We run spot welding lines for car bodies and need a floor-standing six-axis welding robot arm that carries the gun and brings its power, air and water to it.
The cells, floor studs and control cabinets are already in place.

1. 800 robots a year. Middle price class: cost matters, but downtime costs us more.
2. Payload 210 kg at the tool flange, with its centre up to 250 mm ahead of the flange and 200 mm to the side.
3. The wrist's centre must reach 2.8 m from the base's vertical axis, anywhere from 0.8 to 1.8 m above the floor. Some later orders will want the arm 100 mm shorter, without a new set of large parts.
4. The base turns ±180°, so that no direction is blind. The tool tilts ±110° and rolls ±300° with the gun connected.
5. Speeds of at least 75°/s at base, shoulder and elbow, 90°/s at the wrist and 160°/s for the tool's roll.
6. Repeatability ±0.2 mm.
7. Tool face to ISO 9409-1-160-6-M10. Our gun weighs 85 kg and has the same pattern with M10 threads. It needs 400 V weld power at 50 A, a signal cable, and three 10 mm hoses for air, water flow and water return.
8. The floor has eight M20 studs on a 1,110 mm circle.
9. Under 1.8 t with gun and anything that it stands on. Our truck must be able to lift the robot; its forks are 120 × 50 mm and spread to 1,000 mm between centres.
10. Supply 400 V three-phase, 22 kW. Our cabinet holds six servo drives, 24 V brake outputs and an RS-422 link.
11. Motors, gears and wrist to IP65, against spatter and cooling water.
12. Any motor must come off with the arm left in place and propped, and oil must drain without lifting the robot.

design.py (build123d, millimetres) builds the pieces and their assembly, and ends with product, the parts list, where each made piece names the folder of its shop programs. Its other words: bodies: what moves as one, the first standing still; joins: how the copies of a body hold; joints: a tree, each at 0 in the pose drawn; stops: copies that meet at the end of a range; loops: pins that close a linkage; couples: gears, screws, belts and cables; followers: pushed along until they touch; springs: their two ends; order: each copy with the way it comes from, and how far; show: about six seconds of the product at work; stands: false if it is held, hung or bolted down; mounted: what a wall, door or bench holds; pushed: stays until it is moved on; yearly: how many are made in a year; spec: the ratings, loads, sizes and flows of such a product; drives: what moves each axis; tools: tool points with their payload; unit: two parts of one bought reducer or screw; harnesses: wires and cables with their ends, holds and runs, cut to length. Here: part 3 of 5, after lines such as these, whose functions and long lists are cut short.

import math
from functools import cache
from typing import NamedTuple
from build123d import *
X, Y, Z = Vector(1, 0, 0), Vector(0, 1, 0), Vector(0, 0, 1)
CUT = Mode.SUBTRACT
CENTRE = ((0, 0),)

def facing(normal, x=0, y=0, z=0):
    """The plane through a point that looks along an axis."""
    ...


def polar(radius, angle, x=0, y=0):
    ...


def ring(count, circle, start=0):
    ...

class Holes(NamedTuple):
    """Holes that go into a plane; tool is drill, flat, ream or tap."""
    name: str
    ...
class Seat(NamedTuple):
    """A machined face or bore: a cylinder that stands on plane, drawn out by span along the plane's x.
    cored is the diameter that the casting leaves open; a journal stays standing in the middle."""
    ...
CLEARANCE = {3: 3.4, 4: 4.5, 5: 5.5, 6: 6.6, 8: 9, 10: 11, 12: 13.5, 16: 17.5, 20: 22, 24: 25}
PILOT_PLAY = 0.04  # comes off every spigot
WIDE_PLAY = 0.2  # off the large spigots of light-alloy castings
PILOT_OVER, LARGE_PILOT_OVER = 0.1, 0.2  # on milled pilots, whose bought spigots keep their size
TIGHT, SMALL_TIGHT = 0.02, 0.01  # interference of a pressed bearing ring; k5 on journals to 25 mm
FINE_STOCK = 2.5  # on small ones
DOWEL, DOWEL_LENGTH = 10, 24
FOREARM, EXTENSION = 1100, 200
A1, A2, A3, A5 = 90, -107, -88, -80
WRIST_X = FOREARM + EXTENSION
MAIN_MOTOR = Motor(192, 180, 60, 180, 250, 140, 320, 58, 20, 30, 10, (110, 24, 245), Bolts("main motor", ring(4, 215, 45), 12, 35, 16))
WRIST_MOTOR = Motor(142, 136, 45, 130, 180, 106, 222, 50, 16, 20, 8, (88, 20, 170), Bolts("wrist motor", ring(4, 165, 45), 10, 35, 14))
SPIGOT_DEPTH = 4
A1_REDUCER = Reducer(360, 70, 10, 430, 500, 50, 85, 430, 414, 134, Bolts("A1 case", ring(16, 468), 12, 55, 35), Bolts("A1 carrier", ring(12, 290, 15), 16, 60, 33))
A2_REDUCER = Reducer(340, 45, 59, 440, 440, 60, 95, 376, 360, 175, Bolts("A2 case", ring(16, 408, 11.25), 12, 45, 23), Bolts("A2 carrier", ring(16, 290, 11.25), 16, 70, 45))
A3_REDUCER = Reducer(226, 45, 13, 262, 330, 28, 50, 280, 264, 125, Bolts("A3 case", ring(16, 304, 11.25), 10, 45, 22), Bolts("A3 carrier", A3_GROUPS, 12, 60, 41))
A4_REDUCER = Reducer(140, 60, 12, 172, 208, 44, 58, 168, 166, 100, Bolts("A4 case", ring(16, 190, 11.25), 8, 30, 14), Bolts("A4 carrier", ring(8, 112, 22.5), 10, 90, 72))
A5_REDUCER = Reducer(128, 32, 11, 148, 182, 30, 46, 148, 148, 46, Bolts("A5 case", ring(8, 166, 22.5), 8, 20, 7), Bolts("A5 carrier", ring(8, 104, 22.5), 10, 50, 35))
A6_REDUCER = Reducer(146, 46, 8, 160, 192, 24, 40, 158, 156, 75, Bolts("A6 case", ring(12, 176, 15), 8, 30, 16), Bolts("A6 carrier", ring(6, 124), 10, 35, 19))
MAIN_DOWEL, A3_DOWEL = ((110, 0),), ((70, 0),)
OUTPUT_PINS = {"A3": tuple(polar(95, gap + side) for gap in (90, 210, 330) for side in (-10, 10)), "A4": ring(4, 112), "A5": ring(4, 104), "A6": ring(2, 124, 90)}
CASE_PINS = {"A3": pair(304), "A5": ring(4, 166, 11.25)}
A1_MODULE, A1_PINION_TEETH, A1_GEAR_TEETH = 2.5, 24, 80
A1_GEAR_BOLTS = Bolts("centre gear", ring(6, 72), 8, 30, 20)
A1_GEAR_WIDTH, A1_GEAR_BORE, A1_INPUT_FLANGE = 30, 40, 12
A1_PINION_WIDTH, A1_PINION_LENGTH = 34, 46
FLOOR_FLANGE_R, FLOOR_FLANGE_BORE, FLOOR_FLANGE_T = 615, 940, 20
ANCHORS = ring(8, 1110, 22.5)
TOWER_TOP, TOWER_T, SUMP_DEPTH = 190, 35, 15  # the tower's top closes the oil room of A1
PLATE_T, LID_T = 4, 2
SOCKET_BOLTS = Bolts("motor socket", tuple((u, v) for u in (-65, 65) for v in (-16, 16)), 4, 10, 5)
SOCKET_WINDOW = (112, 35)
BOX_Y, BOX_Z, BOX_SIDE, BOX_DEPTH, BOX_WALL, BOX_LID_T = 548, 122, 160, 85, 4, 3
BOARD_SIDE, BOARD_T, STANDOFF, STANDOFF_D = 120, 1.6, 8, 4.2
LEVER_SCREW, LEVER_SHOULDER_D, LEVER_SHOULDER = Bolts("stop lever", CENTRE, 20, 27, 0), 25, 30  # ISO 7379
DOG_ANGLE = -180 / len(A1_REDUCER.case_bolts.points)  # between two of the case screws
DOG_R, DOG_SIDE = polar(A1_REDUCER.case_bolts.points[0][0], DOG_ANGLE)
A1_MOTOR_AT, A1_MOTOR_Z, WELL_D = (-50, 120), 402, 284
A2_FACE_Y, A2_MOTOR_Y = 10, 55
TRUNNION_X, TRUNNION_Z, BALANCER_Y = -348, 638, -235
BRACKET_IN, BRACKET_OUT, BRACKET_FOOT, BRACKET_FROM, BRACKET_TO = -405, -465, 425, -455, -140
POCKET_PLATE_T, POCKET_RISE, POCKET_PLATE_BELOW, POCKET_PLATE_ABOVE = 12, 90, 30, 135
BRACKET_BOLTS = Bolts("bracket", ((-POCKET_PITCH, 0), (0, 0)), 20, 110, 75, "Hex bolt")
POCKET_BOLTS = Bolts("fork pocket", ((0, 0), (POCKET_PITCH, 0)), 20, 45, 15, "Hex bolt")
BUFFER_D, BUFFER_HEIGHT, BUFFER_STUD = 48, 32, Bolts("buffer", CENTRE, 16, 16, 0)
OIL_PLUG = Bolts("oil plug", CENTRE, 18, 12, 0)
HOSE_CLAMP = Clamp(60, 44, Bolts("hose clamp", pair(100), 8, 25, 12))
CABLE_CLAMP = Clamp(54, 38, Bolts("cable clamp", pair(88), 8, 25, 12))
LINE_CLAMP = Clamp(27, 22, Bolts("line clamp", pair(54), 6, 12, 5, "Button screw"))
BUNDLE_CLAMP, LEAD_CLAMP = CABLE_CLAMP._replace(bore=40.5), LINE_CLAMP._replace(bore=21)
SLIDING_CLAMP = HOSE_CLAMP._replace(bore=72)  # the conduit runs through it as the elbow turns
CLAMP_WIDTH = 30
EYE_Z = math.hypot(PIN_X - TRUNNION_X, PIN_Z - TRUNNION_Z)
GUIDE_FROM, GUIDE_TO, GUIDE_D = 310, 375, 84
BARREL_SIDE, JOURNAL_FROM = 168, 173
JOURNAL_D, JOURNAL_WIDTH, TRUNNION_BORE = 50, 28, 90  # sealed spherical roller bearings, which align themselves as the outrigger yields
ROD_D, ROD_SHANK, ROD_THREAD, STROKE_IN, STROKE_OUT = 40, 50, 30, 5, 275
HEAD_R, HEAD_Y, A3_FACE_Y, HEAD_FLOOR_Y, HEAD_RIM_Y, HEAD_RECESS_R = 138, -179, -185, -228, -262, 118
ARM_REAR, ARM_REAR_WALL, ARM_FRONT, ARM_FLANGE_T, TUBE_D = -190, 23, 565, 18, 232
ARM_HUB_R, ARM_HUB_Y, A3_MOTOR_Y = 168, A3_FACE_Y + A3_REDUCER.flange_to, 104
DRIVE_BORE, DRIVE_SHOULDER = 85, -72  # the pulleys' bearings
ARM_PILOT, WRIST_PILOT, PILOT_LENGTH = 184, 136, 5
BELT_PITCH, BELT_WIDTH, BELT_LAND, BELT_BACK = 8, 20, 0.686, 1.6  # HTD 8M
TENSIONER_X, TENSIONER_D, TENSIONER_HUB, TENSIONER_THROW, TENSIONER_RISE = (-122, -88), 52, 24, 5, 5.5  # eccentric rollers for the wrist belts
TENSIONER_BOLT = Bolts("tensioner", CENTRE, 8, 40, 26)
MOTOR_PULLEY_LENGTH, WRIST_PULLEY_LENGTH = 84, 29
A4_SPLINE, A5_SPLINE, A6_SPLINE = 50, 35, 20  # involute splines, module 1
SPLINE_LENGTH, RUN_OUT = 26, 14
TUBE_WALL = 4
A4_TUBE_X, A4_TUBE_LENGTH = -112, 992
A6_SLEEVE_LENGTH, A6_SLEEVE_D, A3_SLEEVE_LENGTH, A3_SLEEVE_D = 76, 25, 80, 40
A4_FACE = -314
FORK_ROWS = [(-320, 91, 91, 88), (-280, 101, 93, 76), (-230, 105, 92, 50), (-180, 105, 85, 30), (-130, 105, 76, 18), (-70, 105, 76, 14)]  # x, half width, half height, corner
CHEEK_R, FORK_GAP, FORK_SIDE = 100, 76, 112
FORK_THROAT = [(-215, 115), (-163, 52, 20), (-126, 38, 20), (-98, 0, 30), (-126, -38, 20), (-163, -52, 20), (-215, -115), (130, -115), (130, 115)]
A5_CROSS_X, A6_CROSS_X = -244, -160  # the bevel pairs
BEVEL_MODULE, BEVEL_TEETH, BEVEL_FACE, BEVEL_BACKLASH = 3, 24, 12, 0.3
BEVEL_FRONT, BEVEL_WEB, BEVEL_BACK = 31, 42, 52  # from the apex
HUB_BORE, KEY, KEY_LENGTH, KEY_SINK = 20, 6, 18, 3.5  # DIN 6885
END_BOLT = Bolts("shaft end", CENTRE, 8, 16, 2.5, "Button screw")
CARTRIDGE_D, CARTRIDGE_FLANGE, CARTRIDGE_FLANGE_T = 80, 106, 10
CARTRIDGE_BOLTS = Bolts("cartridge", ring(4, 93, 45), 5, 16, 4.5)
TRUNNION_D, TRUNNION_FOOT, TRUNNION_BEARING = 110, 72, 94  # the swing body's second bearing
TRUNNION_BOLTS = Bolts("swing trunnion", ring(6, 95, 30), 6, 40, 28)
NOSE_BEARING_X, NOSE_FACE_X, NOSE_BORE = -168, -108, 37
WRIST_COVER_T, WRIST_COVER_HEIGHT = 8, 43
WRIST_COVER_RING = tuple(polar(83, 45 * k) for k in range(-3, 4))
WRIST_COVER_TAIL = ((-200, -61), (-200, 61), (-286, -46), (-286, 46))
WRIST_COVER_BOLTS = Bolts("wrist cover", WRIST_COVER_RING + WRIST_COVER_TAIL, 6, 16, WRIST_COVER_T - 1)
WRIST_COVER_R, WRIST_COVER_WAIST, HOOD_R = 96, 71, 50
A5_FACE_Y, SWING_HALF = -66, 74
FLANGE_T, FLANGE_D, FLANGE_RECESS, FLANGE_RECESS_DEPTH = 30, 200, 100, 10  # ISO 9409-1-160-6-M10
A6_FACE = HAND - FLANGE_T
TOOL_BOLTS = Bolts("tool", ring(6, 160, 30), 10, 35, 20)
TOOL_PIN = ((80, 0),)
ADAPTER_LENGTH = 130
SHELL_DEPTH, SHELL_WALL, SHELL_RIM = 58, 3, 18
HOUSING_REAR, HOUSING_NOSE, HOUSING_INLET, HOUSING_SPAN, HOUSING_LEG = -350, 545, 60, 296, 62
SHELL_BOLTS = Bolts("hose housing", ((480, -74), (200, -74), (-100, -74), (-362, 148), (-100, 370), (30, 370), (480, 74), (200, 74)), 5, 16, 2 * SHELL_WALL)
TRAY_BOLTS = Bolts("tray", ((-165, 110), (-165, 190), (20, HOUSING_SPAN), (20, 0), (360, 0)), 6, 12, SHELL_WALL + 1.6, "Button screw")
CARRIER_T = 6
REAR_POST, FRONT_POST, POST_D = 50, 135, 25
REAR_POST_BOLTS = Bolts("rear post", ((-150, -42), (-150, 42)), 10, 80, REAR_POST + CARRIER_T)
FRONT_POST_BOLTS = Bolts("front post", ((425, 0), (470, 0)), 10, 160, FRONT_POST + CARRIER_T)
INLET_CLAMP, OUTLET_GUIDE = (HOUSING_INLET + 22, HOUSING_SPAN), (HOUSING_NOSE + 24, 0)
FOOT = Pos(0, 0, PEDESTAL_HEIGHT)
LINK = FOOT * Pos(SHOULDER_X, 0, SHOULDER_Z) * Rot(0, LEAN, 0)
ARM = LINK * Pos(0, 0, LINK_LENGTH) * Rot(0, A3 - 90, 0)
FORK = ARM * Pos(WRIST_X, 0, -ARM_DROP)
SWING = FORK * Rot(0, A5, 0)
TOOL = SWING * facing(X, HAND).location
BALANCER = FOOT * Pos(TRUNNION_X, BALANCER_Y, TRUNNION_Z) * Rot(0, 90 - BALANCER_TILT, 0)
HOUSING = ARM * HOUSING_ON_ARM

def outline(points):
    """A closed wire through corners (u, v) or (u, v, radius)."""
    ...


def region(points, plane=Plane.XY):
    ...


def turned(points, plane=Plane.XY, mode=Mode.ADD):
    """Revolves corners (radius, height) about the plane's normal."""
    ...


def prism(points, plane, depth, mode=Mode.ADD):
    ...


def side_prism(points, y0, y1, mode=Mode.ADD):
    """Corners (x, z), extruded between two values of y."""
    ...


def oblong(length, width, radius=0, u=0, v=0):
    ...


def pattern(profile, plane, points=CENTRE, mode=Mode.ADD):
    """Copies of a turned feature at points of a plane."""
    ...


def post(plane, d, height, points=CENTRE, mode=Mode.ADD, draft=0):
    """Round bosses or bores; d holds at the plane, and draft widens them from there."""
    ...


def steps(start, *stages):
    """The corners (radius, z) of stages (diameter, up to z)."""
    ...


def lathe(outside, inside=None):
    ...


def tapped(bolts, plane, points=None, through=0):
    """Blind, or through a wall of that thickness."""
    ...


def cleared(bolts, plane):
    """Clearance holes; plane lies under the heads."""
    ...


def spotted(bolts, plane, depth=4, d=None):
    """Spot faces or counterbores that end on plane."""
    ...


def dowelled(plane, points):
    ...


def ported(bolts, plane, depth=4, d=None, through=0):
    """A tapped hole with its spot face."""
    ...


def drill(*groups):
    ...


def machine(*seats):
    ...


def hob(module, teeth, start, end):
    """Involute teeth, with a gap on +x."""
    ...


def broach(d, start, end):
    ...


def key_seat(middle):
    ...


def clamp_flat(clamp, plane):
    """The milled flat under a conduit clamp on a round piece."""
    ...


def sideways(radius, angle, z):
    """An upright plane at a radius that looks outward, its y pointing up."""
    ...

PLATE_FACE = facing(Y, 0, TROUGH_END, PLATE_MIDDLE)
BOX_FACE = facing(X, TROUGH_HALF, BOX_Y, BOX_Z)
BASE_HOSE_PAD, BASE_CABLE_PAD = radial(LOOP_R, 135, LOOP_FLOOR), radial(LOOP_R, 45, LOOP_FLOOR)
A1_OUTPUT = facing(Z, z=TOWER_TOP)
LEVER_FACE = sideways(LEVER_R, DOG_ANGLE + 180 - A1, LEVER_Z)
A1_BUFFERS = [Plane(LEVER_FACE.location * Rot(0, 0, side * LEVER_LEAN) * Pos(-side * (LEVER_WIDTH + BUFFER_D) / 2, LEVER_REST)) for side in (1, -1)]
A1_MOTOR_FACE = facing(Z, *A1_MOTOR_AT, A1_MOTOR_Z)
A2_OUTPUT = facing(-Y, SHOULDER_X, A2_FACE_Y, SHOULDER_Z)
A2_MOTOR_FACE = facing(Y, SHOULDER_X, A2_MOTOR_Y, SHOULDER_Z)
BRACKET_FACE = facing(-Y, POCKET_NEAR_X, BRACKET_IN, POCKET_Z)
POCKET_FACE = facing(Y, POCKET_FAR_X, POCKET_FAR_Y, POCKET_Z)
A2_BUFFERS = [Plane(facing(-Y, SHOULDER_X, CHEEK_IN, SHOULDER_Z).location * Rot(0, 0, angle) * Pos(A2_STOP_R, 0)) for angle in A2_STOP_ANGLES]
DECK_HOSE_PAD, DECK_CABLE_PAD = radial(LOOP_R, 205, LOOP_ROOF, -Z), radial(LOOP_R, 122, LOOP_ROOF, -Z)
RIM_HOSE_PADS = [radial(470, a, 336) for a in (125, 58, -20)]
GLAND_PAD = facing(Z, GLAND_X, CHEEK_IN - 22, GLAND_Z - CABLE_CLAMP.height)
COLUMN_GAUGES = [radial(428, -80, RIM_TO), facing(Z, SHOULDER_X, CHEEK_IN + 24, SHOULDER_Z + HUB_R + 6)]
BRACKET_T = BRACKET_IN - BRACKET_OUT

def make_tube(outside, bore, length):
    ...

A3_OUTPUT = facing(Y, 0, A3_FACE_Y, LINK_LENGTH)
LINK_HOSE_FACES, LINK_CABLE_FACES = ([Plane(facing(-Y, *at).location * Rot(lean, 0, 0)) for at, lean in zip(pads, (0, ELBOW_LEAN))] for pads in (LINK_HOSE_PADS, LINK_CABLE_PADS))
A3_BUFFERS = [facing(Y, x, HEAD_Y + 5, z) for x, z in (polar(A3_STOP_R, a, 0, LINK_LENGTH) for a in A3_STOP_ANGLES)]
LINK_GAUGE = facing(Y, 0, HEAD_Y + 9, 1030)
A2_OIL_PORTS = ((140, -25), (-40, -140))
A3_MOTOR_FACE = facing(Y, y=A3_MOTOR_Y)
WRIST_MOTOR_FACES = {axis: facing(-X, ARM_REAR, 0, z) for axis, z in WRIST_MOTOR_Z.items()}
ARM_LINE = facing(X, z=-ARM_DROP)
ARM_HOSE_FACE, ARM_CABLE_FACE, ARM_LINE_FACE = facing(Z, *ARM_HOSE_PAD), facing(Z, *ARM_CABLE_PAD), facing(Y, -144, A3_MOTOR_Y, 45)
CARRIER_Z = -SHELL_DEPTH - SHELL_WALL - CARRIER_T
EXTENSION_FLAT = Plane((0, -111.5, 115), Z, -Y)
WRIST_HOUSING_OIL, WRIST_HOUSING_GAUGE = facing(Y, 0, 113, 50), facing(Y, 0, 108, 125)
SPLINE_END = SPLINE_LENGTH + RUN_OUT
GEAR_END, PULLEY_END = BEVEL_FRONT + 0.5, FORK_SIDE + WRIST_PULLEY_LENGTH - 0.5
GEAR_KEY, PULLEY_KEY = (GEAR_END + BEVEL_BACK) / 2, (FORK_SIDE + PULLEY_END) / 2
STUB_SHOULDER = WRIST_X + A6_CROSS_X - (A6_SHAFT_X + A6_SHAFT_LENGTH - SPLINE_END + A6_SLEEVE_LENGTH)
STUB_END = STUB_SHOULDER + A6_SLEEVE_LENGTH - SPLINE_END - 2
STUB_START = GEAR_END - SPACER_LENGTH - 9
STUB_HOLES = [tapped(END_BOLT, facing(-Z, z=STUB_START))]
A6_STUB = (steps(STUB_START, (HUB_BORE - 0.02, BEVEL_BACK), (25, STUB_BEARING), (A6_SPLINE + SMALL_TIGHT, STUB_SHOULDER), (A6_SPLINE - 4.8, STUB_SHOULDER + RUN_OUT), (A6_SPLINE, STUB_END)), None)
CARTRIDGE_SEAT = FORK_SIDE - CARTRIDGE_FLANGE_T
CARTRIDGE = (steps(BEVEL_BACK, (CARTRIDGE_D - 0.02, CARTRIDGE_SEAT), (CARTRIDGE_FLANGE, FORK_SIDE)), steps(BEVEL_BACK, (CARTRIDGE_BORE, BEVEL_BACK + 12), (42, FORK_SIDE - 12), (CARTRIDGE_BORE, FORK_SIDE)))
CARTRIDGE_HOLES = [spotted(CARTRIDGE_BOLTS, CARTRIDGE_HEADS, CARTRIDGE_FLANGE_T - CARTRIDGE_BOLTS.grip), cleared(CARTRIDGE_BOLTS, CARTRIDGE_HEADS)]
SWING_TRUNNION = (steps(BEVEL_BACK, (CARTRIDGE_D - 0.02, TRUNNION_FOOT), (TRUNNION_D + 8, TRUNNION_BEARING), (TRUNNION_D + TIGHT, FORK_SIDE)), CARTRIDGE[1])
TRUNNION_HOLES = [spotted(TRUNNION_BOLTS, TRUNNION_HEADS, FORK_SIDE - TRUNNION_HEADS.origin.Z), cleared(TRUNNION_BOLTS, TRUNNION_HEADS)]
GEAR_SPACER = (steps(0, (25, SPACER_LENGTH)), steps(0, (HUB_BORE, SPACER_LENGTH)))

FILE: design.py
def make_a6_wrist_shaft():
    with BuildPart() as shaft:
        lathe(*A6_STUB)
        machine(key_seat(GEAR_KEY))
        drill(*STUB_HOLES)
        hob(1, A6_SPLINE - 2, STUB_SHOULDER + RUN_OUT, STUB_END)
    return shaft.part


def make_bearing_cartridge():
    with BuildPart() as cartridge:
        lathe(*CARTRIDGE)
        drill(*CARTRIDGE_HOLES)
    return cartridge.part


def make_swing_trunnion():
    with BuildPart() as trunnion:
        lathe(*SWING_TRUNNION)
        drill(*TRUNNION_HOLES)
    return trunnion.part


def make_gear_spacer():
    with BuildPart() as spacer:
        lathe(*GEAR_SPACER)
    return spacer.part


# ---- Wrist castings
# The wrist runs in grease behind sealed bearings, and its plugs are greasing ports
CARTRIDGES = [facing(-Y, A5_CROSS_X), facing(Y, A6_CROSS_X)]
A4_OUTPUT, A5_OUTPUT, A6_OUTPUT = facing(-X, A4_FACE), facing(-Y, y=A5_FACE_Y), facing(-X, A6_FACE)
A5_CASE_FACE = A5_OUTPUT.offset(A5_REDUCER.flange_from)
FORK_SIDES = [facing(way).offset(FORK_SIDE) for way in (-Y, Y)]
TENSIONER_FEET = [Plane(side.location * Pos(x, TENSIONER_RISE)) for side, x in zip(FORK_SIDES, TENSIONER_X)]
FORK_OIL = facing(-Z, A5_CROSS_X, 0, -94)
FORK_SEATS = [*[Seat("cover face", Plane(plane.location * Pos(-270, 0)), 2 * CHEEK_R + 6, FINE_STOCK, span=270) for plane in FORK_SIDES],
              *[Seat("cartridge flange", plane.offset(CARTRIDGE_SEAT), CARTRIDGE_FLANGE + 1, CARTRIDGE_FLANGE_T, cored=72) for plane in CARTRIDGES],
              *[Seat("cartridge", plane.offset(48), CARTRIDGE_D + PILOT_OVER, CARTRIDGE_SEAT - 48, cored=72, fit=True) for plane in CARTRIDGES],
              Seat("trunnion bearing", facing(Y).offset(TRUNNION_BEARING), 140 - TIGHT, FORK_SIDE - TRUNNION_BEARING, cored=126, fit=True),
              Seat("nose face", facing(X, NOSE_FACE_X), NOSE_BORE + 10, 6), Seat("nose bearing", facing(X, NOSE_BEARING_X), NOSE_BORE - TIGHT, NOSE_FACE_X - NOSE_BEARING_X, fit=True),
              Seat("shaft way", facing(X, NOSE_BEARING_X - 5), NOSE_BORE - 5, 5),
              Seat("A5 case flange", A5_CASE_FACE, A5_REDUCER.flange + 1, A5_REDUCER.flange_to - A5_REDUCER.flange_from, cored=140),
              Seat("A5 case pilot", facing(-Y).offset(FORK_GAP - 1), A5_REDUCER.pilot + PILOT_OVER, -A5_CASE_FACE.origin.Y - FORK_GAP + 1, cored=140, fit=True),
              Seat("A4 carrier pilot", A4_OUTPUT, A4_REDUCER.carrier + PILOT_OVER, 6, cored=72, fit=True),
              Seat("pinion bearing", A4_OUTPUT.offset(-18), 80 - TIGHT, 18, cored=72, fit=True),
              Seat("pinion way", A4_OUTPUT.offset(-27), 77, 9, cored=72)]
FORK_HOLES = [tapped(A4_REDUCER.carrier_bolts, A4_OUTPUT), tapped(A5_REDUCER.case_bolts, A5_CASE_FACE, through=20),
              dowelled(A4_OUTPUT, OUTPUT_PINS["A4"]), dowelled(A5_CASE_FACE, CASE_PINS["A5"]),
              *[tapped(CARTRIDGE_BOLTS, plane.offset(CARTRIDGE_SEAT)) for plane in CARTRIDGES],
              tapped(WRIST_COVER_BOLTS, FORK_SIDES[0], WRIST_COVER_TAIL), tapped(WRIST_COVER_BOLTS, FORK_SIDES[1]),
              tapped(OIL_PLUG, FORK_OIL, through=21), *[tapped(TENSIONER_BOLT, plane) for plane in TENSIONER_FEET]]


def keyhole(head, waist):
    """The outline of the wrist's side covers."""
    with BuildSketch() as side:
        Circle(head)
        with Locations((A5_CROSS_X / 2, 0)):
            SlotCenterToCenter(-A5_CROSS_X, 2 * waist)
        fillet(side.vertices().filter_by_position(Axis.X, -head, -1), 40)
    return side.sketch


def fork_casting():
    with BuildPart() as fork:
        add(Solid.make_loft([outline(oblong(2 * half, 2 * high, corner)).moved(Plane.YZ.offset(x).location) for x, half, high, corner in FORK_ROWS]))
        extrude(keyhole(CHEEK_R, WRIST_COVER_WAIST + 2).moved(Plane.XZ.location), FORK_SIDE + FINE_STOCK, both=True)
        post(FORK_OIL, 28, -6, draft=20)
        side_prism(FORK_THROAT, -FORK_GAP, FORK_GAP, CUT)
        side_prism([(A4_FACE + 26, 44), (A4_FACE + 34, 74, 10), (-205, 72, 10), (-172, 42, 10), (-172, -42, 10), (-205, -72, 10), (A4_FACE + 34, -74, 10), (A4_FACE + 26, -44)], -50, 50, CUT)  # gear room
        post(facing(Y, A6_CROSS_X, 23), 82, 28, mode=CUT)
        post(facing(Y).offset(FORK_GAP), TRUNNION_D + 20, 50, mode=CUT)
        post(A4_OUTPUT.offset(6), 74, -40, mode=CUT)
        for plane in CARTRIDGES:
            post(plane.offset(40), CARTRIDGE_D - 6, 80, mode=CUT)
        post(A5_OUTPUT, A5_REDUCER.pilot - 6, 60, mode=CUT)
    return fork.part


def make_wrist_fork():
    with BuildPart() as fork:
        add(fork_casting())
        machine(*FORK_SEATS)
        drill(*FORK_HOLES)
    return fork.part


WRIST_COVER_RELIEF = Seat("carrier relief", facing(-Z, z=1), A5_REDUCER.carrier + 4, 1, cored=110)  # clears the A5 reducer's turning carrier
WRIST_COVER_SEATS = [Seat("joint face", facing(-Z, -270), 2 * CHEEK_R, FINE_STOCK, span=270), WRIST_COVER_RELIEF]
WRIST_COVER_HEADS = Plane.XY.offset(WRIST_COVER_BOLTS.grip)
WRIST_COVER_PAD = Plane((A5_CROSS_X + 10, 0, WRIST_COVER_HEIGHT + 9), Y, Z)
WRIST_COVER_HOLES = [tapped(LINE_CLAMP.bolts, WRIST_COVER_PAD), spotted(WRIST_COVER_BOLTS, WRIST_COVER_HEADS, 3), cleared(WRIST_COVER_BOLTS, WRIST_COVER_HEADS)]


def hood(half, top, rounding):
    with BuildPart() as dome:
        extrude(keyhole(half + 14, half).moved(Pos(0, 0, -FINE_STOCK)), top + FINE_STOCK, taper=5)
        fillet(dome.edges().group_by(Axis.Z)[-1], rounding)
    return dome.part


def wrist_cover_casting():
    with BuildPart() as cover:
        extrude(keyhole(WRIST_COVER_R, WRIST_COVER_WAIST).moved(Pos(0, 0, -FINE_STOCK)), WRIST_COVER_T + FINE_STOCK, taper=3)
        add(hood(HOOD_R, WRIST_COVER_HEIGHT, 11))
        post(Plane.XY.offset(WRIST_COVER_HEIGHT + 2), 84, -4, draft=30)
        extrude(region(oblong(74, CLAMP_WIDTH, 10), WRIST_COVER_PAD.offset(-12)), 12, taper=5)
        add(hood(HOOD_R - 5, WRIST_COVER_HEIGHT - 5, 6), mode=CUT)
    return cover.part


def make_wrist_cover():
    with BuildPart() as cover:
        add(wrist_cover_casting())
        machine(*WRIST_COVER_SEATS)
        drill(*WRIST_COVER_HOLES)
    return cover.part


A6_CASE_X = A6_FACE - A6_REDUCER.flange_to
A6_CASE_FACE = facing(X, A6_CASE_X)
SWING_OIL = facing(-X, 2 - SWING_HALF)
SWING_SEATS = [Seat("A6 case face", A6_CASE_FACE, 198, FINE_STOCK, cored=148),
               Seat("A6 case pilot", A6_CASE_FACE.offset(-37), A6_REDUCER.pilot + PILOT_OVER, 37, cored=140, fit=True),
               Seat("A6 input bearing", facing(X, BEVEL_BACK), 80 - TIGHT, 22, cored=72, fit=True),
               Seat("gear way", facing(X, 16), 77, BEVEL_BACK - 16, cored=72),
               Seat("A5 carrier pilot", A5_OUTPUT, A5_REDUCER.carrier + PILOT_OVER, SWING_HALF + A5_FACE_Y, fit=True),
               Seat("trunnion face", facing(Y).offset(TRUNNION_FOOT), TRUNNION_D + 10, SWING_HALF - TRUNNION_FOOT, cored=72),
               Seat("trunnion pilot", facing(Y).offset(BEVEL_BACK - 2), CARTRIDGE_D, TRUNNION_FOOT - BEVEL_BACK + 2, cored=72, fit=True)]
SWING_HOLES = [tapped(A6_REDUCER.case_bolts, A6_CASE_FACE), tapped(A5_REDUCER.carrier_bolts, A5_OUTPUT), dowelled(A5_OUTPUT, OUTPUT_PINS["A5"]), tapped(TRUNNION_BOLTS, facing(Y).offset(TRUNNION_FOOT)),
               *ported(OIL_PLUG, SWING_OIL), Holes("oil way", SWING_OIL, CENTRE, 12, 34)]


def swing_casting():
    with BuildPart() as swing:
        turned([(0, -SWING_HALF), (SWING_HALF, -SWING_HALF, 5), (SWING_HALF, SWING_HALF, 12), (0, SWING_HALF)], facing(Y))
        turned([(0, 0), (66, 0), (73, 100, 30), (96, 138, 20), (96, A6_CASE_X + FINE_STOCK), (0, A6_CASE_X + FINE_STOCK)], facing(X))
        turned([(0, -41), (42, -41, 3), (42, BEVEL_BACK - 1), (37, BEVEL_BACK - 1), (37, SWING_HALF), (0, SWING_HALF)], facing(Y), CUT)
        turned([(0, 0), (37, 0), (37, BEVEL_BACK + 22), (58, BEVEL_BACK + 22, 6), (62, 106, 10), (76, A6_CASE_X - 36), (76, A6_CASE_X + FINE_STOCK), (0, A6_CASE_X + FINE_STOCK)], facing(X), CUT)
    return swing.part


def make_swing_body():
    with BuildPart() as swing:
        add(swing_casting())
        machine(*SWING_SEATS)
        drill(*SWING_HOLES)
    return swing.part


TOOL_FLANGE = (steps(-FLANGE_T - PILOT_LENGTH, (A6_REDUCER.bore, -FLANGE_T), (FLANGE_D - 40, 4 - FLANGE_T), (FLANGE_D, 0)),
               [(0, -FLANGE_T - PILOT_LENGTH), (0, -FLANGE_RECESS_DEPTH), *steps(-FLANGE_RECESS_DEPTH, (FLANGE_RECESS, 0))])
FLANGE_HEADS = Plane.XY.offset(A6_REDUCER.carrier_bolts.grip - FLANGE_T)
FLANGE_HOLES = [spotted(A6_REDUCER.carrier_bolts, FLANGE_HEADS, FLANGE_T - A6_REDUCER.carrier_bolts.grip), cleared(A6_REDUCER.carrier_bolts, FLANGE_HEADS),
                tapped(TOOL_BOLTS, Plane.XY), dowelled(Plane.XY, TOOL_PIN), dowelled(facing(-Z, z=-FLANGE_T), OUTPUT_PINS["A6"])]
GUN_ADAPTER = (steps(-PILOT_LENGTH, (FLANGE_RECESS - WIDE_PLAY, 0), (FLANGE_D - 10, TOOL_BOLTS.grip), (116, ADAPTER_LENGTH - TOOL_BOLTS.grip), (FLANGE_D - 10, ADAPTER_LENGTH)),
               steps(-PILOT_LENGTH, (80, ADAPTER_LENGTH)))
GUN_BOLTS = TOOL_BOLTS._replace(name="gun")
ADAPTER_FLAT = facing(X, 55.5, 0, ADAPTER_LENGTH / 2)
ADAPTER_HOLES = [tapped(LINE_CLAMP.bolts, ADAPTER_FLAT), cleared(TOOL_BOLTS, facing(-Z)), dowelled(facing(-Z), TOOL_PIN), cleared(GUN_BOLTS, facing(Z, z=ADAPTER_LENGTH))]


def make_tool_flange():
    with BuildPart() as flange:
        lathe(*TOOL_FLANGE)
        drill(*FLANGE_HOLES)
    return flange.part


def make_gun_adapter():
    with BuildPart() as adapter:
        lathe(*GUN_ADAPTER)
        machine(clamp_flat(LINE_CLAMP, ADAPTER_FLAT))
        drill(*ADAPTER_HOLES)
    return adapter.part


# ---- Housing for the tool hose's reserve loop
def housing_plan(grow, nose=HOUSING_NOSE, inlet=HOUSING_INLET):
    """A J: the long leg lies over the arm, the short one beside it."""
    leg, bow = HOUSING_LEG + grow, HOUSING_SPAN / 2 + HOUSING_LEG + grow - 10
    return [(nose, -leg), (nose, leg), (-30 + grow, leg, 70 - grow), (-30 + grow, HOUSING_SPAN - leg, 70 - grow), (inlet, HOUSING_SPAN - leg),
            (inlet, HOUSING_SPAN + leg), (HOUSING_REAR - grow, HOUSING_SPAN + leg, bow), (HOUSING_REAR - grow, -leg, bow)]


def housing_form(wall):
    """The shape that the sheet is drawn over, or with a wall the sheet's outside; both legs run on past the trimmed ends."""
    with BuildPart() as form:
        extrude(region(housing_plan(wall, HOUSING_NOSE + 60, HOUSING_INLET + 60)), SHELL_DEPTH + wall, taper=5)
        fillet(form.edges().group_by(Axis.Z)[-1], 36 + wall)
    return form.part


def make_hose_lid():
    with BuildPart() as lid:
        add(housing_form(SHELL_WALL))
        prism(housing_plan(SHELL_RIM + SHELL_WALL, HOUSING_NOSE + 80, HOUSING_INLET + 80), Plane.XY, SHELL_WALL)
        fillet(lid.faces().filter_by(Plane.XY).sort_by(Axis.Z)[1].inner_wires()[0].edges(), 1.2)
        add(housing_form(0), mode=CUT)
        prism(housing_plan(SHELL_RIM + SHELL_WALL), Plane.XY, 2 * SHELL_DEPTH, Mode.INTERSECT)
        drill(*LID_HOLES)
    return lid.part


LID_HOLES = [cleared(SHELL_BOLTS._replace(grip=SHELL_WALL + 1), Plane.XY.offset(SHELL_WALL + 1))]
TRAY_FLOOR = Plane.XY.offset(-SHELL_DEPTH)
TRAY_HOLES = [cleared(TRAY_BOLTS._replace(grip=SHELL_WALL + 1), TRAY_FLOOR),
              Holes("post screws", TRAY_FLOOR.offset(24), REAR_POST_BOLTS.points + FRONT_POST_BOLTS.points, 24, 29)]


def make_hose_tray():
    with BuildPart() as tray:
        add(make_hose_lid().mirror(Plane.XY))
        drill(*TRAY_HOLES)
    return tray.part


CARRIER_CLAMPS = [Plane((*at, CARRIER_T), Y, Z) for at in (INLET_CLAMP, OUTLET_GUIDE)]
CARRIER_HOLES = [tapped(TRAY_BOLTS, Plane.XY.offset(CARRIER_T)), *[tapped(HOSE_CLAMP.bolts, plane) for plane in CARRIER_CLAMPS]]


def make_hose_carrier():
    front, wing = OUTLET_GUIDE[0] + 20, INLET_CLAMP[0] + 20
    with BuildPart() as carrier:
        with BuildSketch():
            add(region([(front, -64, 8), (front, 64, 8), (wing, 64, 40), (wing, HOUSING_SPAN + 64, 8), (0, HOUSING_SPAN + 64, 30), (-185, 215, 30), (-185, -64, 20)]))
            with Locations(*REAR_POST_BOLTS.points, *FRONT_POST_BOLTS.points):
                Circle(CLEARANCE[10] / 2, mode=CUT)
        extrude(amount=CARRIER_T)
        drill(*CARRIER_HOLES)
    return carrier.part


def make_rear_post():
    return make_tube(POST_D, POST_D - 12, REAR_POST)


def make_front_post():
    return make_tube(POST_D, POST_D - 12, FRONT_POST)


# ---- Standard parts
SOCKET_HEAD = {3: 5.5, 4: 7, 5: 8.5, 6: 10, 8: 13, 10: 16, 12: 18, 16: 24}
ACROSS_FLATS = {5: 8, 20: 30, 23: 30, 24: 36, 40: 46}
WASHER_T = {6: 1.6, 8: 2, 20: 3, 24: 4}
HEAVY_WASHER_T, LOCK_WASHER_T = 4, 0.7
BEARINGS = {"6005": (25, 47, 12), "6208": (40, 80, 18), "6209": (45, DRIVE_BORE, 19), "61704": (A6_SPLINE, A5_SPLINE - 2 * TUBE_WALL, 4), "61808": (40, 52, 7),
            "61822": (TRUNNION_D, 140, 16), "61904": (20, 37, 9), "61912": (60, DRIVE_BORE, 13), "WS22210": (JOURNAL_D, TRUNNION_BORE, JOURNAL_WIDTH)}  # bore, outside, width
BEARING_CLEARANCE = {"61822": " C3", **dict.fromkeys(("6005", "6208", "6209", "61808", "61904", "61912"), " C4")}  # both rings are pressed
ANCHOR_LENGTH = 50


def hexagon(flats, start, end, mode=Mode.ADD):
    prism(ring(6, flats / math.cos(math.radians(30))), Plane.XY.offset(start), end - start, mode)


@cache
def make_screw(kind, size, length):
    with BuildPart() as screw:
        turned([(0, -length), (size / 2 - 0.6, -length), (size / 2, 0.6 - length), (size / 2, 0), (0, 0)])
        if kind == "Hex bolt":
            hexagon(ACROSS_FLATS[size], 0, 0.625 * size)
        elif kind == "Button screw":
            turned([(r * size, z * size) for r, z in ((0, 0), (0.875, 0), (0.875, 0.08), (0.79, 0.22), (0.6, 0.42), (0.35, 0.55), (0, 0.55))])
            hexagon(0.58 * size, 0.2 * size, size, CUT)
        else:
            head = SOCKET_HEAD[size] / 2
            turned([(0, 0), (head, 0), (head, 0.9 * size), (head - 0.09 * size, size), (0, size)])
            hexagon(0.8 * size, 0.45 * size, size, CUT)
    return screw.part


def make_nut(size, height):
    with BuildPart() as nut:
        hexagon(ACROSS_FLATS[size], 0, height)
        post(Plane.XY, size, height, mode=CUT)
    return nut.part


def make_round(outside, inside=None):
    with BuildPart() as piece:
        lathe(outside, inside)
    return piece.part


def make_dowel():
    return make_round([(DOWEL / 2 - 1, 0), (DOWEL / 2, 1), (DOWEL / 2, DOWEL_LENGTH - 1), (DOWEL / 2 - 1, DOWEL_LENGTH)])


def make_key():
    with BuildPart() as key:
        with BuildSketch():
            SlotOverall(KEY_LENGTH, KEY)
        extrude(amount=KEY)
    return key.part


@cache
def make_bearing_ring(number, side):
    bore, outside, width = BEARINGS[number]
    race = bore + 0.32 * (outside - bore)
    track = 0.1 * (outside - bore)
    balls = [(race / 2, 0), (race / 2, 0.3 * width), (race / 2 + track, 0.35 * width), (race / 2 + track, 0.65 * width), (race / 2, 0.7 * width), (race / 2, width)]
    with BuildPart() as bearing_ring:
        turned(balls + [(bore / 2, width), (bore / 2, 0)] if side == "inner" else [(r + 0.05, z) for r, z in balls] + [(outside / 2, width), (outside / 2, 0)])
    return bearing_ring.part


def make_lip_seal(shaft, outside, width):
    """The air side lies on z = 0; the lip has its free size."""
    r, room = shaft / 2, (outside - shaft) / 2
    with BuildPart() as seal:
        turned([(r + a * room, b * width) for a, b in ((0.2, 0), (1, 0), (1, 1), (0.75, 1), (0.72, 0.3), (0.36, 0.3), (0.36, 0.9), (0.2, 0.95), (-0.105, 0.75), (-0.105, 0.65))])
    return seal.part


def make_oil_plug():
    with BuildPart() as plug:
        lathe(steps(-OIL_PLUG.length, (OIL_PLUG.size, 0), (23, 4)))
        hexagon(8, -3, 4, CUT)
    return plug.part


def make_buffer():
    with BuildPart() as buffer:
        turned([(0, -BUFFER_STUD.length), *steps(-BUFFER_STUD.length, (BUFFER_STUD.size, 0)), (BUFFER_D / 2, 0), (BUFFER_D / 2, BUFFER_HEIGHT, 4), (0, BUFFER_HEIGHT)])
    return buffer.part


def make_shoulder_screw():
    """The shoulder stands on z = 0."""
    top = LEVER_SHOULDER + 16
    with BuildPart() as screw:
        lathe(steps(-LEVER_SCREW.length, (LEVER_SCREW.size, 0), (LEVER_SHOULDER_D - PILOT_PLAY, LEVER_SHOULDER), (36, top)))
        hexagon(12, top - 8, top, CUT)
    return screw.part


def make_hole_plug(d):
    """Two ribs grip the bore."""
    r = d / 2
    ribs = [corner for z in (-10, -6) for corner in ((r - 0.8, z), (r + 0.7, z + 2), (r + 0.7, z + 3))]
    with BuildPart() as plug:
        turned([(0, 0), (r - 4, 0), (r - 4, -10), *ribs, (r - 0.8, -2), (r - 0.8, 0), (r + 4, 0), (r + 4, 3, 2), (0, 3)])
    return plug.part


GAITER_CUFF, GAITER_FOLD, GAITER_FOLDS = 6, 12, 4
GAITER_BORE = 82  # stretched over the rod guide


def make_gaiter():
    folds = [(GUIDE_D / 2 + 3 - 9 * (k % 2) - k / 2, 3 + GAITER_FOLD * k / 2) for k in range(2 * GAITER_FOLDS)]
    end = GAITER_FOLD * GAITER_FOLDS + 4
    with BuildPart() as gaiter:
        turned([(GUIDE_D / 2, 0), (GAITER_BORE / 2, 0), (GAITER_BORE / 2, -GAITER_CUFF), (GUIDE_D / 2 + 3, -GAITER_CUFF), *folds, (ROD_D / 2 + 3, end), (ROD_D / 2 + 0.2, end), (ROD_D / 2 + 0.2, end - 3),
                *[(r - 3, z) for r, z in folds[::-1]]])
    return gaiter.part


def make_tensioner_hub():
    """Origin on its screw; turning it there swings the roller out against the belt."""
    with BuildPart() as hub:
        pattern([(0, 0), *steps(0, (TENSIONER_HUB, 10), (TENSIONER_HUB + 10, 19), (TENSIONER_HUB, TENSIONER_BOLT.grip)), (0, TENSIONER_BOLT.grip)], Plane.XY, [(0, -TENSIONER_THROW)])
        drill(cleared(TENSIONER_BOLT, Plane.XY.offset(TENSIONER_BOLT.grip)))
    return hub.part


def make_tensioner_roller():
    return make_round(steps(3.5, (TENSIONER_D, 25.5)), steps(3.5, (TENSIONER_HUB + 0.1, 9.95), (TENSIONER_HUB + 10.1, 19.05), (TENSIONER_HUB + 0.1, 25.5)))


BELT_TOOTH_D, BELT_TOOTH_SINK = 4.8, 1


def make_belt(teeth, distance):
    """Round two like pulleys, the first at the origin and the second on +x."""
    r = teeth * BELT_PITCH / math.pi / 2
    inside, half = r - BELT_LAND - BELT_TOOTH_SINK, distance + math.pi * r
    spots = []
    for k in range(round(2 * half / BELT_PITCH)):
        back, s = divmod((k + 0.5) * BELT_PITCH, half)
        x, y = polar(inside, 90 - math.degrees(max(s - distance, 0) / r), min(s, distance))
        spots.append((distance - x, -y) if back else (x, y))
    with BuildPart() as belt:
        with BuildSketch():
            with Locations((distance / 2, 0)):
                SlotCenterToCenter(distance, 2 * (r + BELT_BACK))
                SlotCenterToCenter(distance, 2 * (r - BELT_LAND), mode=CUT)
            with Locations(*spots):
                Circle(BELT_TOOTH_D / 2)
        extrude(amount=BELT_WIDTH / 2, both=True)
    return belt.part


@cache
def make_clamp(clamp):
    with BuildPart() as holder:
        with BuildSketch(Plane.XZ):
            Rectangle(2 * clamp.bolts.points[1][0] + 20, clamp.bolts.grip, align=(Align.CENTER, Align.MIN))
            Rectangle(clamp.bore, clamp.height, align=(Align.CENTER, Align.MIN))
            with Locations((0, clamp.height)):
                Circle(clamp.bore / 2 + 7)
                Circle(clamp.bore / 2, mode=CUT)
        extrude(amount=CLAMP_WIDTH / 2, both=True)
        drill(cleared(clamp.bolts, Plane.XY.offset(clamp.bolts.grip)))
    return holder.part


LOCK_NUT_T = 5
SOCKET_BACK = 24  # how far sockets and unions reach behind the plate's outer face


def make_motor_socket():
    with BuildPart() as socket:
        prism(oblong(144, 45, 5), Plane.XY, SOCKET_BOLTS.grip)
        prism(oblong(118, 43, 5), Plane.XY, 29)
        prism(oblong(108, 34, 3), Plane.XY.offset(16), 13, CUT)
        prism(oblong(SOCKET_WINDOW[0] - 2, SOCKET_WINDOW[1] - 2, 3), Plane.XY, -SOCKET_BACK)
        post(Plane.XY.offset(16), 4, 10, [(16 * u - 40, v) for u in range(6) for v in (-9, 0, 9)])
        drill(cleared(SOCKET_BOLTS, Plane.XY.offset(SOCKET_BOLTS.grip)))
    return socket.part


def make_bulkhead(thread, nose, length):
    """A round socket or hose union; a lock nut holds it from behind the plate."""
    with BuildPart() as bulkhead:
        lathe(steps(-SOCKET_BACK, (thread, 6), (nose, length)))
        hexagon(ACROSS_FLATS[thread], 0, 6)
        post(Plane.XY.offset(length), nose - 5, -14, mode=CUT)
    return bulkhead.part

# ---- Motors
def motor_parts(motor):
    """Outside, bore, start and length of what the housing holds."""
    shaft, brake = motor.spline + 10, motor.length - 66
    return {"front bearing": (2 * shaft, shaft + 0.06, 4, 16), "stator": (motor.body - 24, motor.body / 2 + 2, 26, brake - 30), "brake": (motor.body - 40, shaft + 7, brake, 40),
            "rear bearing": (2 * shaft, shaft + 0.06, motor.length - 20, 16), "resolver": (motor.cap / 2 + 10, shaft + 1, motor.length + 4, 24)}


@cache
def make_motor_housing(motor):
    half, (socket_x, socket_y, socket_z) = motor.body / 2, motor.socket
    quarter = [(half, motor.notch - 6, 3), (half - 6, motor.notch, 3), (motor.notch + 5, motor.notch), (motor.notch, motor.notch + 5), (motor.notch, half - 6, 3), (motor.notch - 6, half, 3)]
    fluted = [(*tuple(Vector(p[0], p[1]).rotate(Axis.Z, turn))[:2], *p[2:]) for turn in (0, 90, 180, 270) for p in quarter]
    with BuildPart() as housing:
        prism(oblong(motor.flange, motor.flange, 0.11 * motor.flange), Plane.XY, motor.bolts.grip)
        prism(fluted, Plane.XY, motor.length)
        for seam in (motor.bolts.grip + 22, motor.length - 68):  # between the end shields and the stator housing
            extrude(Face(outline(oblong(motor.flange, motor.flange)), [outline(oblong(motor.body - 3, motor.body - 3))]).moved(Pos(0, 0, seam)), 2, dir=Z, mode=CUT)
        extrude(region(oblong(motor.cap, motor.cap, 18), Plane.XY.offset(motor.length)), motor.total - motor.length, taper=3)
        fillet(housing.edges().group_by(Axis.Z)[-1], 5)
        post(Plane.XY.offset(motor.total), 9, -4, ring(4, 1.02 * motor.cap, 45), CUT)
        lathe(steps(-SPIGOT_DEPTH, (motor.spigot - PILOT_PLAY, 1)), steps(-SPIGOT_DEPTH, (motor.spigot - 54, 1)))
        reach = socket_x + 14 - motor.cap / 2 + 6
        prism(oblong(reach, 2 * socket_y + 28, 8, socket_x + 14 - reach / 2), Plane.XY.offset(socket_z + 14), 28)
        post(Plane.XY.offset(socket_z), 23, 14, [(socket_x, -socket_y), (socket_x, socket_y)])  # M23 sockets: power and brake, resolver
        post(Plane.XY, motor.spline + 18, motor.length + 32, mode=CUT)
        for outside, _, start, length in motor_parts(motor).values():
            post(Plane.XY.offset(start), outside, length, mode=CUT)
        drill(cleared(motor.bolts, Plane.XY.offset(motor.bolts.grip)))
    return housing.part


@cache
def make_motor_part(motor, part):
    outside, bore, start, length = motor_parts(motor)[part]
    return make_round(steps(start, (outside, start + length)), steps(start, (bore, start + length)))


def rotor_holes(motor):
    return [Holes("shaft end", facing(-Z, z=-motor.shaft), CENTRE, motor.end_thread, 28, "tap", 25)]


@cache
def make_rotor(motor):
    (_, bore, start, length), journal = motor_parts(motor)["stator"], motor.spline + 10
    with BuildPart() as rotor:
        lathe(steps(-motor.shaft, (motor.spline, -motor.shoulder), (journal, 20.05), (journal + 6, start + 6), (bore - 2, start + length - 6),
                    (journal + 6, motor.length - 20.05), (journal, motor.length + 30)))
        hob(1, motor.spline - 2, -motor.shaft, -motor.shoulder)
        drill(*rotor_holes(motor))
    return rotor.part


# ---- Reducers
# Fixed faces of the oil rooms are closed with flange sealant, in place of O-rings
REDUCERS = {"A1": A1_REDUCER, "A2": A2_REDUCER, "A3": A3_REDUCER, "A4": A4_REDUCER, "A5": A5_REDUCER, "A6": A6_REDUCER}
BOLTED_THROUGH = ("A4", "A5")
CARRIER_DOWELS = {"A1": MAIN_DOWEL, "A2": MAIN_DOWEL, "A3": A3_DOWEL}
A4_INPUT_END = WRIST_X + A4_FACE - (A4_TUBE_X + A4_TUBE_LENGTH - SPLINE_END)
A1_GEAR_SEAT = Plane.XY.offset(A1_REDUCER.length + A1_INPUT_FLANGE)
RACE_DEPTH = 2
COLLAR_FROM, COLLAR = 20, 12  # the input shaft's bearing


def case_heads(axis):
    """The face under the case screws; A5's go in from behind."""
    gear = REDUCERS[axis]
    return facing(Z, z=gear.flange_from + gear.case_bolts.grip) if axis == "A5" else facing(-Z, z=gear.flange_to - gear.case_bolts.grip)


def main_bearing(axis):
    """Outside and width of the two main bearings and of the seal, and where the bearings start."""
    gear = REDUCERS[axis]
    width = min(round((gear.length - gear.nose) / 5), 20)
    return gear.carrier + round(0.55 * (min(gear.front, gear.body) - gear.carrier)), width, (gear.nose + width + 2, gear.length - width - 3)


def case_holes(axis):
    bolts, heads = REDUCERS[axis].case_bolts, case_heads(axis)
    sunk = [spotted(bolts, heads, bolts.size + 2, SOCKET_HEAD[bolts.size] + 1)] if axis in ("A2", "A5") else []
    pins = [dowelled(facing(Z, z=REDUCERS[axis].flange_to), CASE_PINS[axis])._replace(depth=17)] if axis in CASE_PINS else []  # right through A5's flange
    return [cleared(bolts, heads), *sunk, *pins] + ([tapped(WRIST_COVER_BOLTS, facing(Z, z=A5_REDUCER.length), WRIST_COVER_RING)] if axis == "A5" else [])


def carrier_holes(axis):
    gear = REDUCERS[axis]
    bolts, heads = gear.carrier_bolts, facing(Z, z=gear.carrier_bolts.grip)
    pins = [dowelled(facing(-Z), [(u, -v) for u, v in places[axis]]) for places in (CARRIER_DOWELS, OUTPUT_PINS) if axis in places]
    if axis in BOLTED_THROUGH:
        return [spotted(bolts, heads, gear.length - bolts.grip), cleared(bolts, heads), *pins]
    return [tapped(bolts, facing(-Z)), *pins]


def input_holes(axis):
    return {"A1": [Holes("centre gear", A1_GEAR_SEAT, A1_GEAR_BOLTS.points, 8, A1_INPUT_FLANGE + 1, "tap", A1_INPUT_FLANGE)],
            "A5": [tapped(END_BOLT, facing(Z, z=PULLEY_END + A5_FACE_Y))], "A6": [tapped(END_BOLT, facing(Z, z=A6_FACE - GEAR_END))]}.get(axis, [])


def make_reducer_case(axis):
    gear, (outside, width, starts) = REDUCERS[axis], main_bearing(axis)
    front = [(gear.front - PILOT_PLAY, gear.flange_from)] if gear.front < gear.flange else []
    rear = [(gear.pilot - PILOT_PLAY, gear.flange_to + 15), (gear.body, gear.length)] if gear.length > gear.flange_to else []
    with BuildPart() as case:
        lathe(steps(gear.nose, *front, (gear.flange, gear.flange_to), *rear), steps(gear.nose, (gear.carrier + 1, gear.length)))
        if axis == "A2":
            turned([(0, gear.length + 0.5), *steps(gear.length + 0.5, (gear.carrier + 1, gear.length)), *steps(gear.length, (gear.body - 4, gear.length + 2.5)), (0, gear.length + 2.5)])
            post(Plane.XY.offset(gear.length), 16, 3, A2_OIL_PORTS, CUT)
        for start in (gear.nose, *starts):
            post(Plane.XY.offset(start), outside, width, mode=CUT)
        drill(*case_holes(axis))
    return case.part


def make_reducer_carrier(axis):
    gear, (outside, width, starts) = REDUCERS[axis], main_bearing(axis)
    with BuildPart() as carrier:
        lathe(steps(0, (gear.carrier - PILOT_PLAY, gear.length)), steps(0, (gear.bore + PILOT_PLAY, gear.length)))
        for start in starts:
            add(make_tube(outside, gear.carrier - 2 * RACE_DEPTH - 0.1, width + 0.1).moved(Pos(0, 0, start - 0.05)), mode=CUT)
        post(Plane.XY.offset(COLLAR_FROM - 0.05), gear.bore + COLLAR + 0.1, COLLAR + 0.1, mode=CUT)
        drill(*carrier_holes(axis))
    return carrier.part


@cache
def make_main_bearing(axis):
    outside, width, _ = main_bearing(axis)
    return make_tube(outside, REDUCERS[axis].carrier - 2 * RACE_DEPTH, width)


def make_reducer_seal(axis):
    return make_lip_seal(REDUCERS[axis].carrier - PILOT_PLAY, *main_bearing(axis)[:2])


def make_reducer_input(axis):
    gear = REDUCERS[axis]
    with BuildPart() as shaft:
        if axis == "A1":
            lathe(steps(8, (gear.bore, gear.length + 1), (100, A1_GEAR_SEAT.origin.Z), (A1_GEAR_BORE - PILOT_PLAY, A1_GEAR_SEAT.origin.Z + 16)))
        elif axis == "A2":
            mouth = A2_FACE_Y - A2_MOTOR_Y + MAIN_MOTOR.shoulder
            lathe(steps(mouth + 1, (gear.bore, gear.length)))
            broach(MAIN_MOTOR.spline, mouth, mouth + SPLINE_END)
        elif axis == "A3":
            lathe(steps(8, (gear.bore, gear.length)))
            broach(MAIN_MOTOR.spline, gear.length - SPLINE_END - 1, gear.length)
        elif axis == "A4":
            lathe(steps(8, (gear.bore, A4_INPUT_END)), steps(8, (41, A4_INPUT_END)))
            broach(A4_SPLINE, A4_INPUT_END - SPLINE_END - 1, A4_INPUT_END)
        elif axis == "A5":
            lathe(steps(4, (gear.bore, gear.length), (HUB_BORE - 0.02, PULLEY_END + A5_FACE_Y)))
            machine(key_seat(PULLEY_KEY + A5_FACE_Y))
        else:
            lathe(steps(8, (gear.bore, A6_FACE - BEVEL_BACK - BEARINGS["6208"][2]), (BEARINGS["6208"][0], A6_FACE - BEVEL_BACK), (HUB_BORE - 0.02, A6_FACE - GEAR_END)))
            machine(key_seat(A6_FACE - GEAR_KEY))
        add(make_tube(gear.bore + COLLAR, gear.bore - 1, COLLAR).moved(Pos(0, 0, COLLAR_FROM)))
        drill(*input_holes(axis))
    return shaft.part


# ---- The spot welding gun and its bag, in the frame of the tool flange
GUN_FACE = facing(-Z, z=ADAPTER_LENGTH)
GUN_HOLES = [tapped(GUN_BOLTS, GUN_FACE)]
GUN_LINE, GUN_TIP, GUN_THROAT = 40, 985, 170  # the electrodes
GUN_INLET, GUN_SHOULDER = facing(-Z, 215, 0, 185), 195
BAG_ROWS = [(GUN_SHOULDER, -85, 318, 118, 50), (250, -104, 332, 134, 70), (420, -104, 326, 140, 70), (580, -96, 286, 136, 70), (700, -84, 226, 112, 70), (790, -56, 160, 76, 56)]  # z, from x, to x, half width, corner
BAG_T, WINDOW_AT, WINDOW_SIZE = 3, (180, 455), (140, 220)


def make_weld_gun():
    """Transformer, air cylinder and C arm."""
    with BuildPart() as gun:
        lathe(steps(ADAPTER_LENGTH, (FLANGE_D, ADAPTER_LENGTH + 28), (150, GUN_SHOULDER - BAG_T), (130, GUN_SHOULDER + 1)))
        prism(oblong(350, 190, 16, 108), Plane.XY.offset(GUN_SHOULDER), 285)
        prism(oblong(110, 150, 10), GUN_INLET, -12)
        side_prism([(-30, 470), (230, 470), (190, 660), (125, 780), (125, 865, 20), (-30, 865, 20)], -48, 48)
        turned([(0, 860), (22, 860), (22, 905), (10, 910), (10, GUN_TIP - 26), (4, GUN_TIP - 20), (0, GUN_TIP - 20)], facing(Z, GUN_LINE))
        prism([(-40, 815), (-GUN_THROAT - 45, 815, 70), (-GUN_THROAT - 45, GUN_TIP + 100, 90), (18, GUN_TIP + 85, 10), (18, GUN_TIP + 50),
               (-GUN_THROAT, GUN_TIP + 55, 50), (-GUN_THROAT, 860, 30), (-40, 860)], Plane.YZ.offset(GUN_LINE - 18), 36)
        turned([(0, GUN_TIP), (4, GUN_TIP), (10, GUN_TIP + 6), (10, GUN_TIP + 60), (0, GUN_TIP + 60)], facing(Z, GUN_LINE))
        drill(*GUN_HOLES)
    return gun.part


@cache
def bag_skin():
    outer, inner = (Solid.make_loft([outline(oblong(end - start - 2 * t, 2 * (half - t), corner - t, (start + end) / 2)).moved(Pos(0, 0, z)) for z, start, end, half, corner in BAG_ROWS])
                    for t in (0, BAG_T))
    return outer - inner


def make_gun_bag():
    z, start, end, half, corner = BAG_ROWS[0]
    with BuildPart() as bag:
        add(bag_skin())
        prism(oblong(end - start, 2 * half, corner, (start + end) / 2), Plane.XY.offset(z), -BAG_T)
        post(Plane.XY.offset(z), 130, -BAG_T, mode=CUT)  # laced round the gun's neck
        prism(oblong(110, 150, 10), GUN_INLET, -12, CUT)
        side_prism(oblong(*WINDOW_SIZE, 6, *WINDOW_AT), 0, 200, CUT)
    return bag.part


def make_bag_mesh():
    with BuildPart() as mesh:
        add(bag_skin())
        side_prism(oblong(*WINDOW_SIZE, 6, *WINDOW_AT), 0, 200, Mode.INTERSECT)
    return mesh.part


# ---- Places
def at(frame, *planes):
    """A plane of a piece, in the product."""
    for plane in planes:
        frame = frame * plane.location
    return frame


def up(distance):
    return Pos(0, 0, distance)


def spread(frame, points):
    return [frame * Pos(u, v) for u, v in points]


FLIP = Rot(180, 0, 0)
HALF_TOOTH = Rot(0, 0, 180 / BEVEL_TEETH)
A1_MESH = math.degrees(math.atan2(A1_MOTOR_AT[1], A1_MOTOR_AT[0]))
PLATE = at(FOOT, PLATE_FACE) * up(PLATE_T)
BOX_LID = at(FOOT, BOX_FACE) * up(BOX_DEPTH)
BOARD = BOX_LID * up(BOX_LID_T - STANDOFF) * FLIP
BRACKET = at(FOOT, facing(-Y, TRUNNION_X, BRACKET_IN, TRUNNION_Z))
POCKET_PLATES = [at(FOOT, BRACKET_FACE) * up(BRACKET_T), at(FOOT, POCKET_FACE) * Rot(0, 0, 180)]
EYE = at(BALANCER, Plane((0, 0, EYE_Z), Z, Y))
TRUNNIONS = [at(BALANCER, facing(way)) * up(JOURNAL_FROM) for way in (Y, -Y)]
LINE = at(ARM, ARM_LINE)
ELBOW = at(ARM, facing(Y))
WRIST_HOUSING = LINE * up(ARM_FRONT + EXTENSION)
CARRIER = HOUSING * up(CARRIER_Z)
CASES = {"A1": at(FOOT, A1_OUTPUT), "A2": at(LINK, facing(-Y, y=A2_FACE_Y)), "A3": ELBOW * up(A3_FACE_Y),
         "A4": at(FORK, A4_OUTPUT), "A5": at(FORK, A5_OUTPUT), "A6": at(SWING, A6_OUTPUT)}
CARRIERS = {**CASES, "A2": at(FOOT, A2_OUTPUT), "A3": at(LINK, A3_OUTPUT), "A5": at(SWING, A5_OUTPUT)}
INPUTS = {**CASES, "A1": CASES["A1"] * Rot(0, 0, A1_MESH), "A2": CARRIERS["A2"], "A6": CASES["A6"] * Rot(0, 0, -A5)}
CENTRE_GEAR = at(INPUTS["A1"], A1_GEAR_SEAT)
MOTOR_FACES = {"A1": at(FOOT, A1_MOTOR_FACE), "A2": at(FOOT, A2_MOTOR_FACE), "A3": at(ARM, A3_MOTOR_FACE), **{axis: at(ARM, plane) for axis, plane in WRIST_MOTOR_FACES.items()}}
SOCKET_SIDE = {"A1": 180, "A2": 180, "A3": -90, "A4": 90, "A5": 90, "A6": 90}
MOTORS = {axis: face * Rot(0, 0, SOCKET_SIDE[axis]) for axis, face in MOTOR_FACES.items()}
ROTORS = {**MOTOR_FACES, "A1": MOTOR_FACES["A1"] * Rot(0, 0, A1_MESH + 180 / A1_PINION_TEETH)}
MAIN_AXES, WRIST_AXES = ("A1", "A2", "A3"), ("A4", "A5", "A6")
PINION = ROTORS["A1"] * up(-MAIN_MOTOR.shoulder - A1_PINION_LENGTH)
A3_SLEEVE_Y = A3_MOTOR_Y - MAIN_MOTOR.shoulder - A3_SLEEVE_LENGTH
MOTOR_PULLEY_ENDS = [ROTORS[axis] * up(-WRIST_MOTOR.shoulder - MOTOR_PULLEY_LENGTH) * FLIP for axis in ("A4", "A5")]
CROSS_SHAFTS = [at(FORK, plane) * HALF_TOOTH for plane in (*CARTRIDGES, facing(Y))]
PIVOT = at(SWING, facing(Y))
A5_APEX, A6_APEX, HAND_APEX = at(FORK, facing(-X, A5_CROSS_X)), at(FORK, facing(-X, A6_CROSS_X)), at(SWING, facing(X)) * Rot(0, 0, A5)
A5_SHAFT = at(FORK, facing(-Y))
BEVELS = [*CROSS_SHAFTS, A6_APEX, HAND_APEX]
PULLEY_SHAFTS = [*CROSS_SHAFTS, A5_SHAFT]
PULLEY_TOP = FORK_SIDE + WRIST_PULLEY_LENGTH
WRIST_BELT = FORK_SIDE + WRIST_PULLEY_LENGTH / 2
SHAFT_ENDS = [frame * up(STUB_START - 0.5 if frame is A6_APEX else BEVEL_FRONT) * FLIP for frame in BEVELS] + [frame * up(PULLEY_TOP) for frame in PULLEY_SHAFTS]
KEYS = [at(frame, facing(X, HUB_BORE / 2 - KEY_SINK, 0, middle)) for frames, middle in ((BEVELS, GEAR_KEY), (PULLEY_SHAFTS, PULLEY_KEY)) for frame in frames]
KEYED = ["A5 cross", "A6 cross", "A6 pivot", "A6 shaft", "A6 input", "A5 cross", "A6 cross", "A6 pivot", "A5 input"]  # the body of each key and shaft end
HOSE_CLAMPS = {"base": ("base", at(FOOT, BASE_HOSE_PAD)), "deck": ("column", at(FOOT, DECK_HOSE_PAD)),
               **{f"rim {k}": ("column", at(FOOT, plane)) for k, plane in enumerate(RIM_HOSE_PADS, 1)},
               "link 1": ("link arm", at(LINK, LINK_HOSE_FACES[0])),
               "arm": ("arm", at(ARM, ARM_HOSE_FACE)), "inlet": ("arm", at(CARRIER, CARRIER_CLAMPS[0])), "outlet": ("arm", at(CARRIER, CARRIER_CLAMPS[1])),
               "forearm": ("arm", at(LINE * up(ARM_FRONT), EXTENSION_FLAT))}
SLIDING_CLAMPS = {"link 2": ("link arm", at(LINK, LINK_HOSE_FACES[1]))}
BUNDLE_CLAMPS = {"base": ("base", at(FOOT, BASE_CABLE_PAD)), "deck": ("column", at(FOOT, DECK_CABLE_PAD))}
CABLE_CLAMPS = {"gland": ("column", at(FOOT, GLAND_PAD)),
                **{f"link {k}": ("link arm", at(LINK, plane)) for k, plane in enumerate(LINK_CABLE_FACES, 1)}, "arm": ("arm", at(ARM, ARM_CABLE_FACE))}
LEAD_CLAMPS = {"motors": ("arm", at(ARM, ARM_LINE_FACE))}
LINE_CLAMPS = {"fork": ("fork", at(FORK, FORK_SIDES[1], WRIST_COVER_PAD)), "hand": ("flange", at(TOOL, ADAPTER_FLAT))}
CLAMPS = {"hose": (HOSE_CLAMP, HOSE_CLAMPS), "sliding": (SLIDING_CLAMP, SLIDING_CLAMPS), "bundle": (BUNDLE_CLAMP, BUNDLE_CLAMPS),
          "cable": (CABLE_CLAMP, CABLE_CLAMPS), "lead": (LEAD_CLAMP, LEAD_CLAMPS), "line": (LINE_CLAMP, LINE_CLAMPS)}
M20_WASHERS = [*spread(up(FLOOR_FLANGE_T), ANCHORS), *spread(POCKET_PLATES[0] * up(POCKET_PLATE_T), BRACKET_BOLTS.points),
               *spread(at(FOOT, POCKET_FACE) * up(POCKET_PLATE_T), POCKET_BOLTS.points)]
WRIST_PULLEYS = [frame * up(FORK_SIDE) for frame in PULLEY_SHAFTS[:2]] + [frame * up(PULLEY_TOP) * FLIP for frame in PULLEY_SHAFTS[2:]]
GAUGES = [*[at(FOOT, plane) for plane in COLUMN_GAUGES], at(LINK, LINK_GAUGE), at(WRIST_HOUSING, WRIST_HOUSING_GAUGE)]
TENSIONERS = [at(FORK, plane) for plane in TENSIONER_FEET]
BAND_HALVES = [FOOT, FOOT * Rot(0, 0, 180)]
BUFFERS = [at(FOOT, A2_BUFFERS[0]), *[at(LINK, plane) for plane in A3_BUFFERS], *[at(FOOT, plane) for plane in (A2_BUFFERS[1], *A1_BUFFERS)]]
LEVER_SEAT = at(FOOT, LEVER_FACE)
DOG = at(FOOT, sideways(DOG_R, DOG_ANGLE, TOWER_TOP + A1_REDUCER.flange_from))
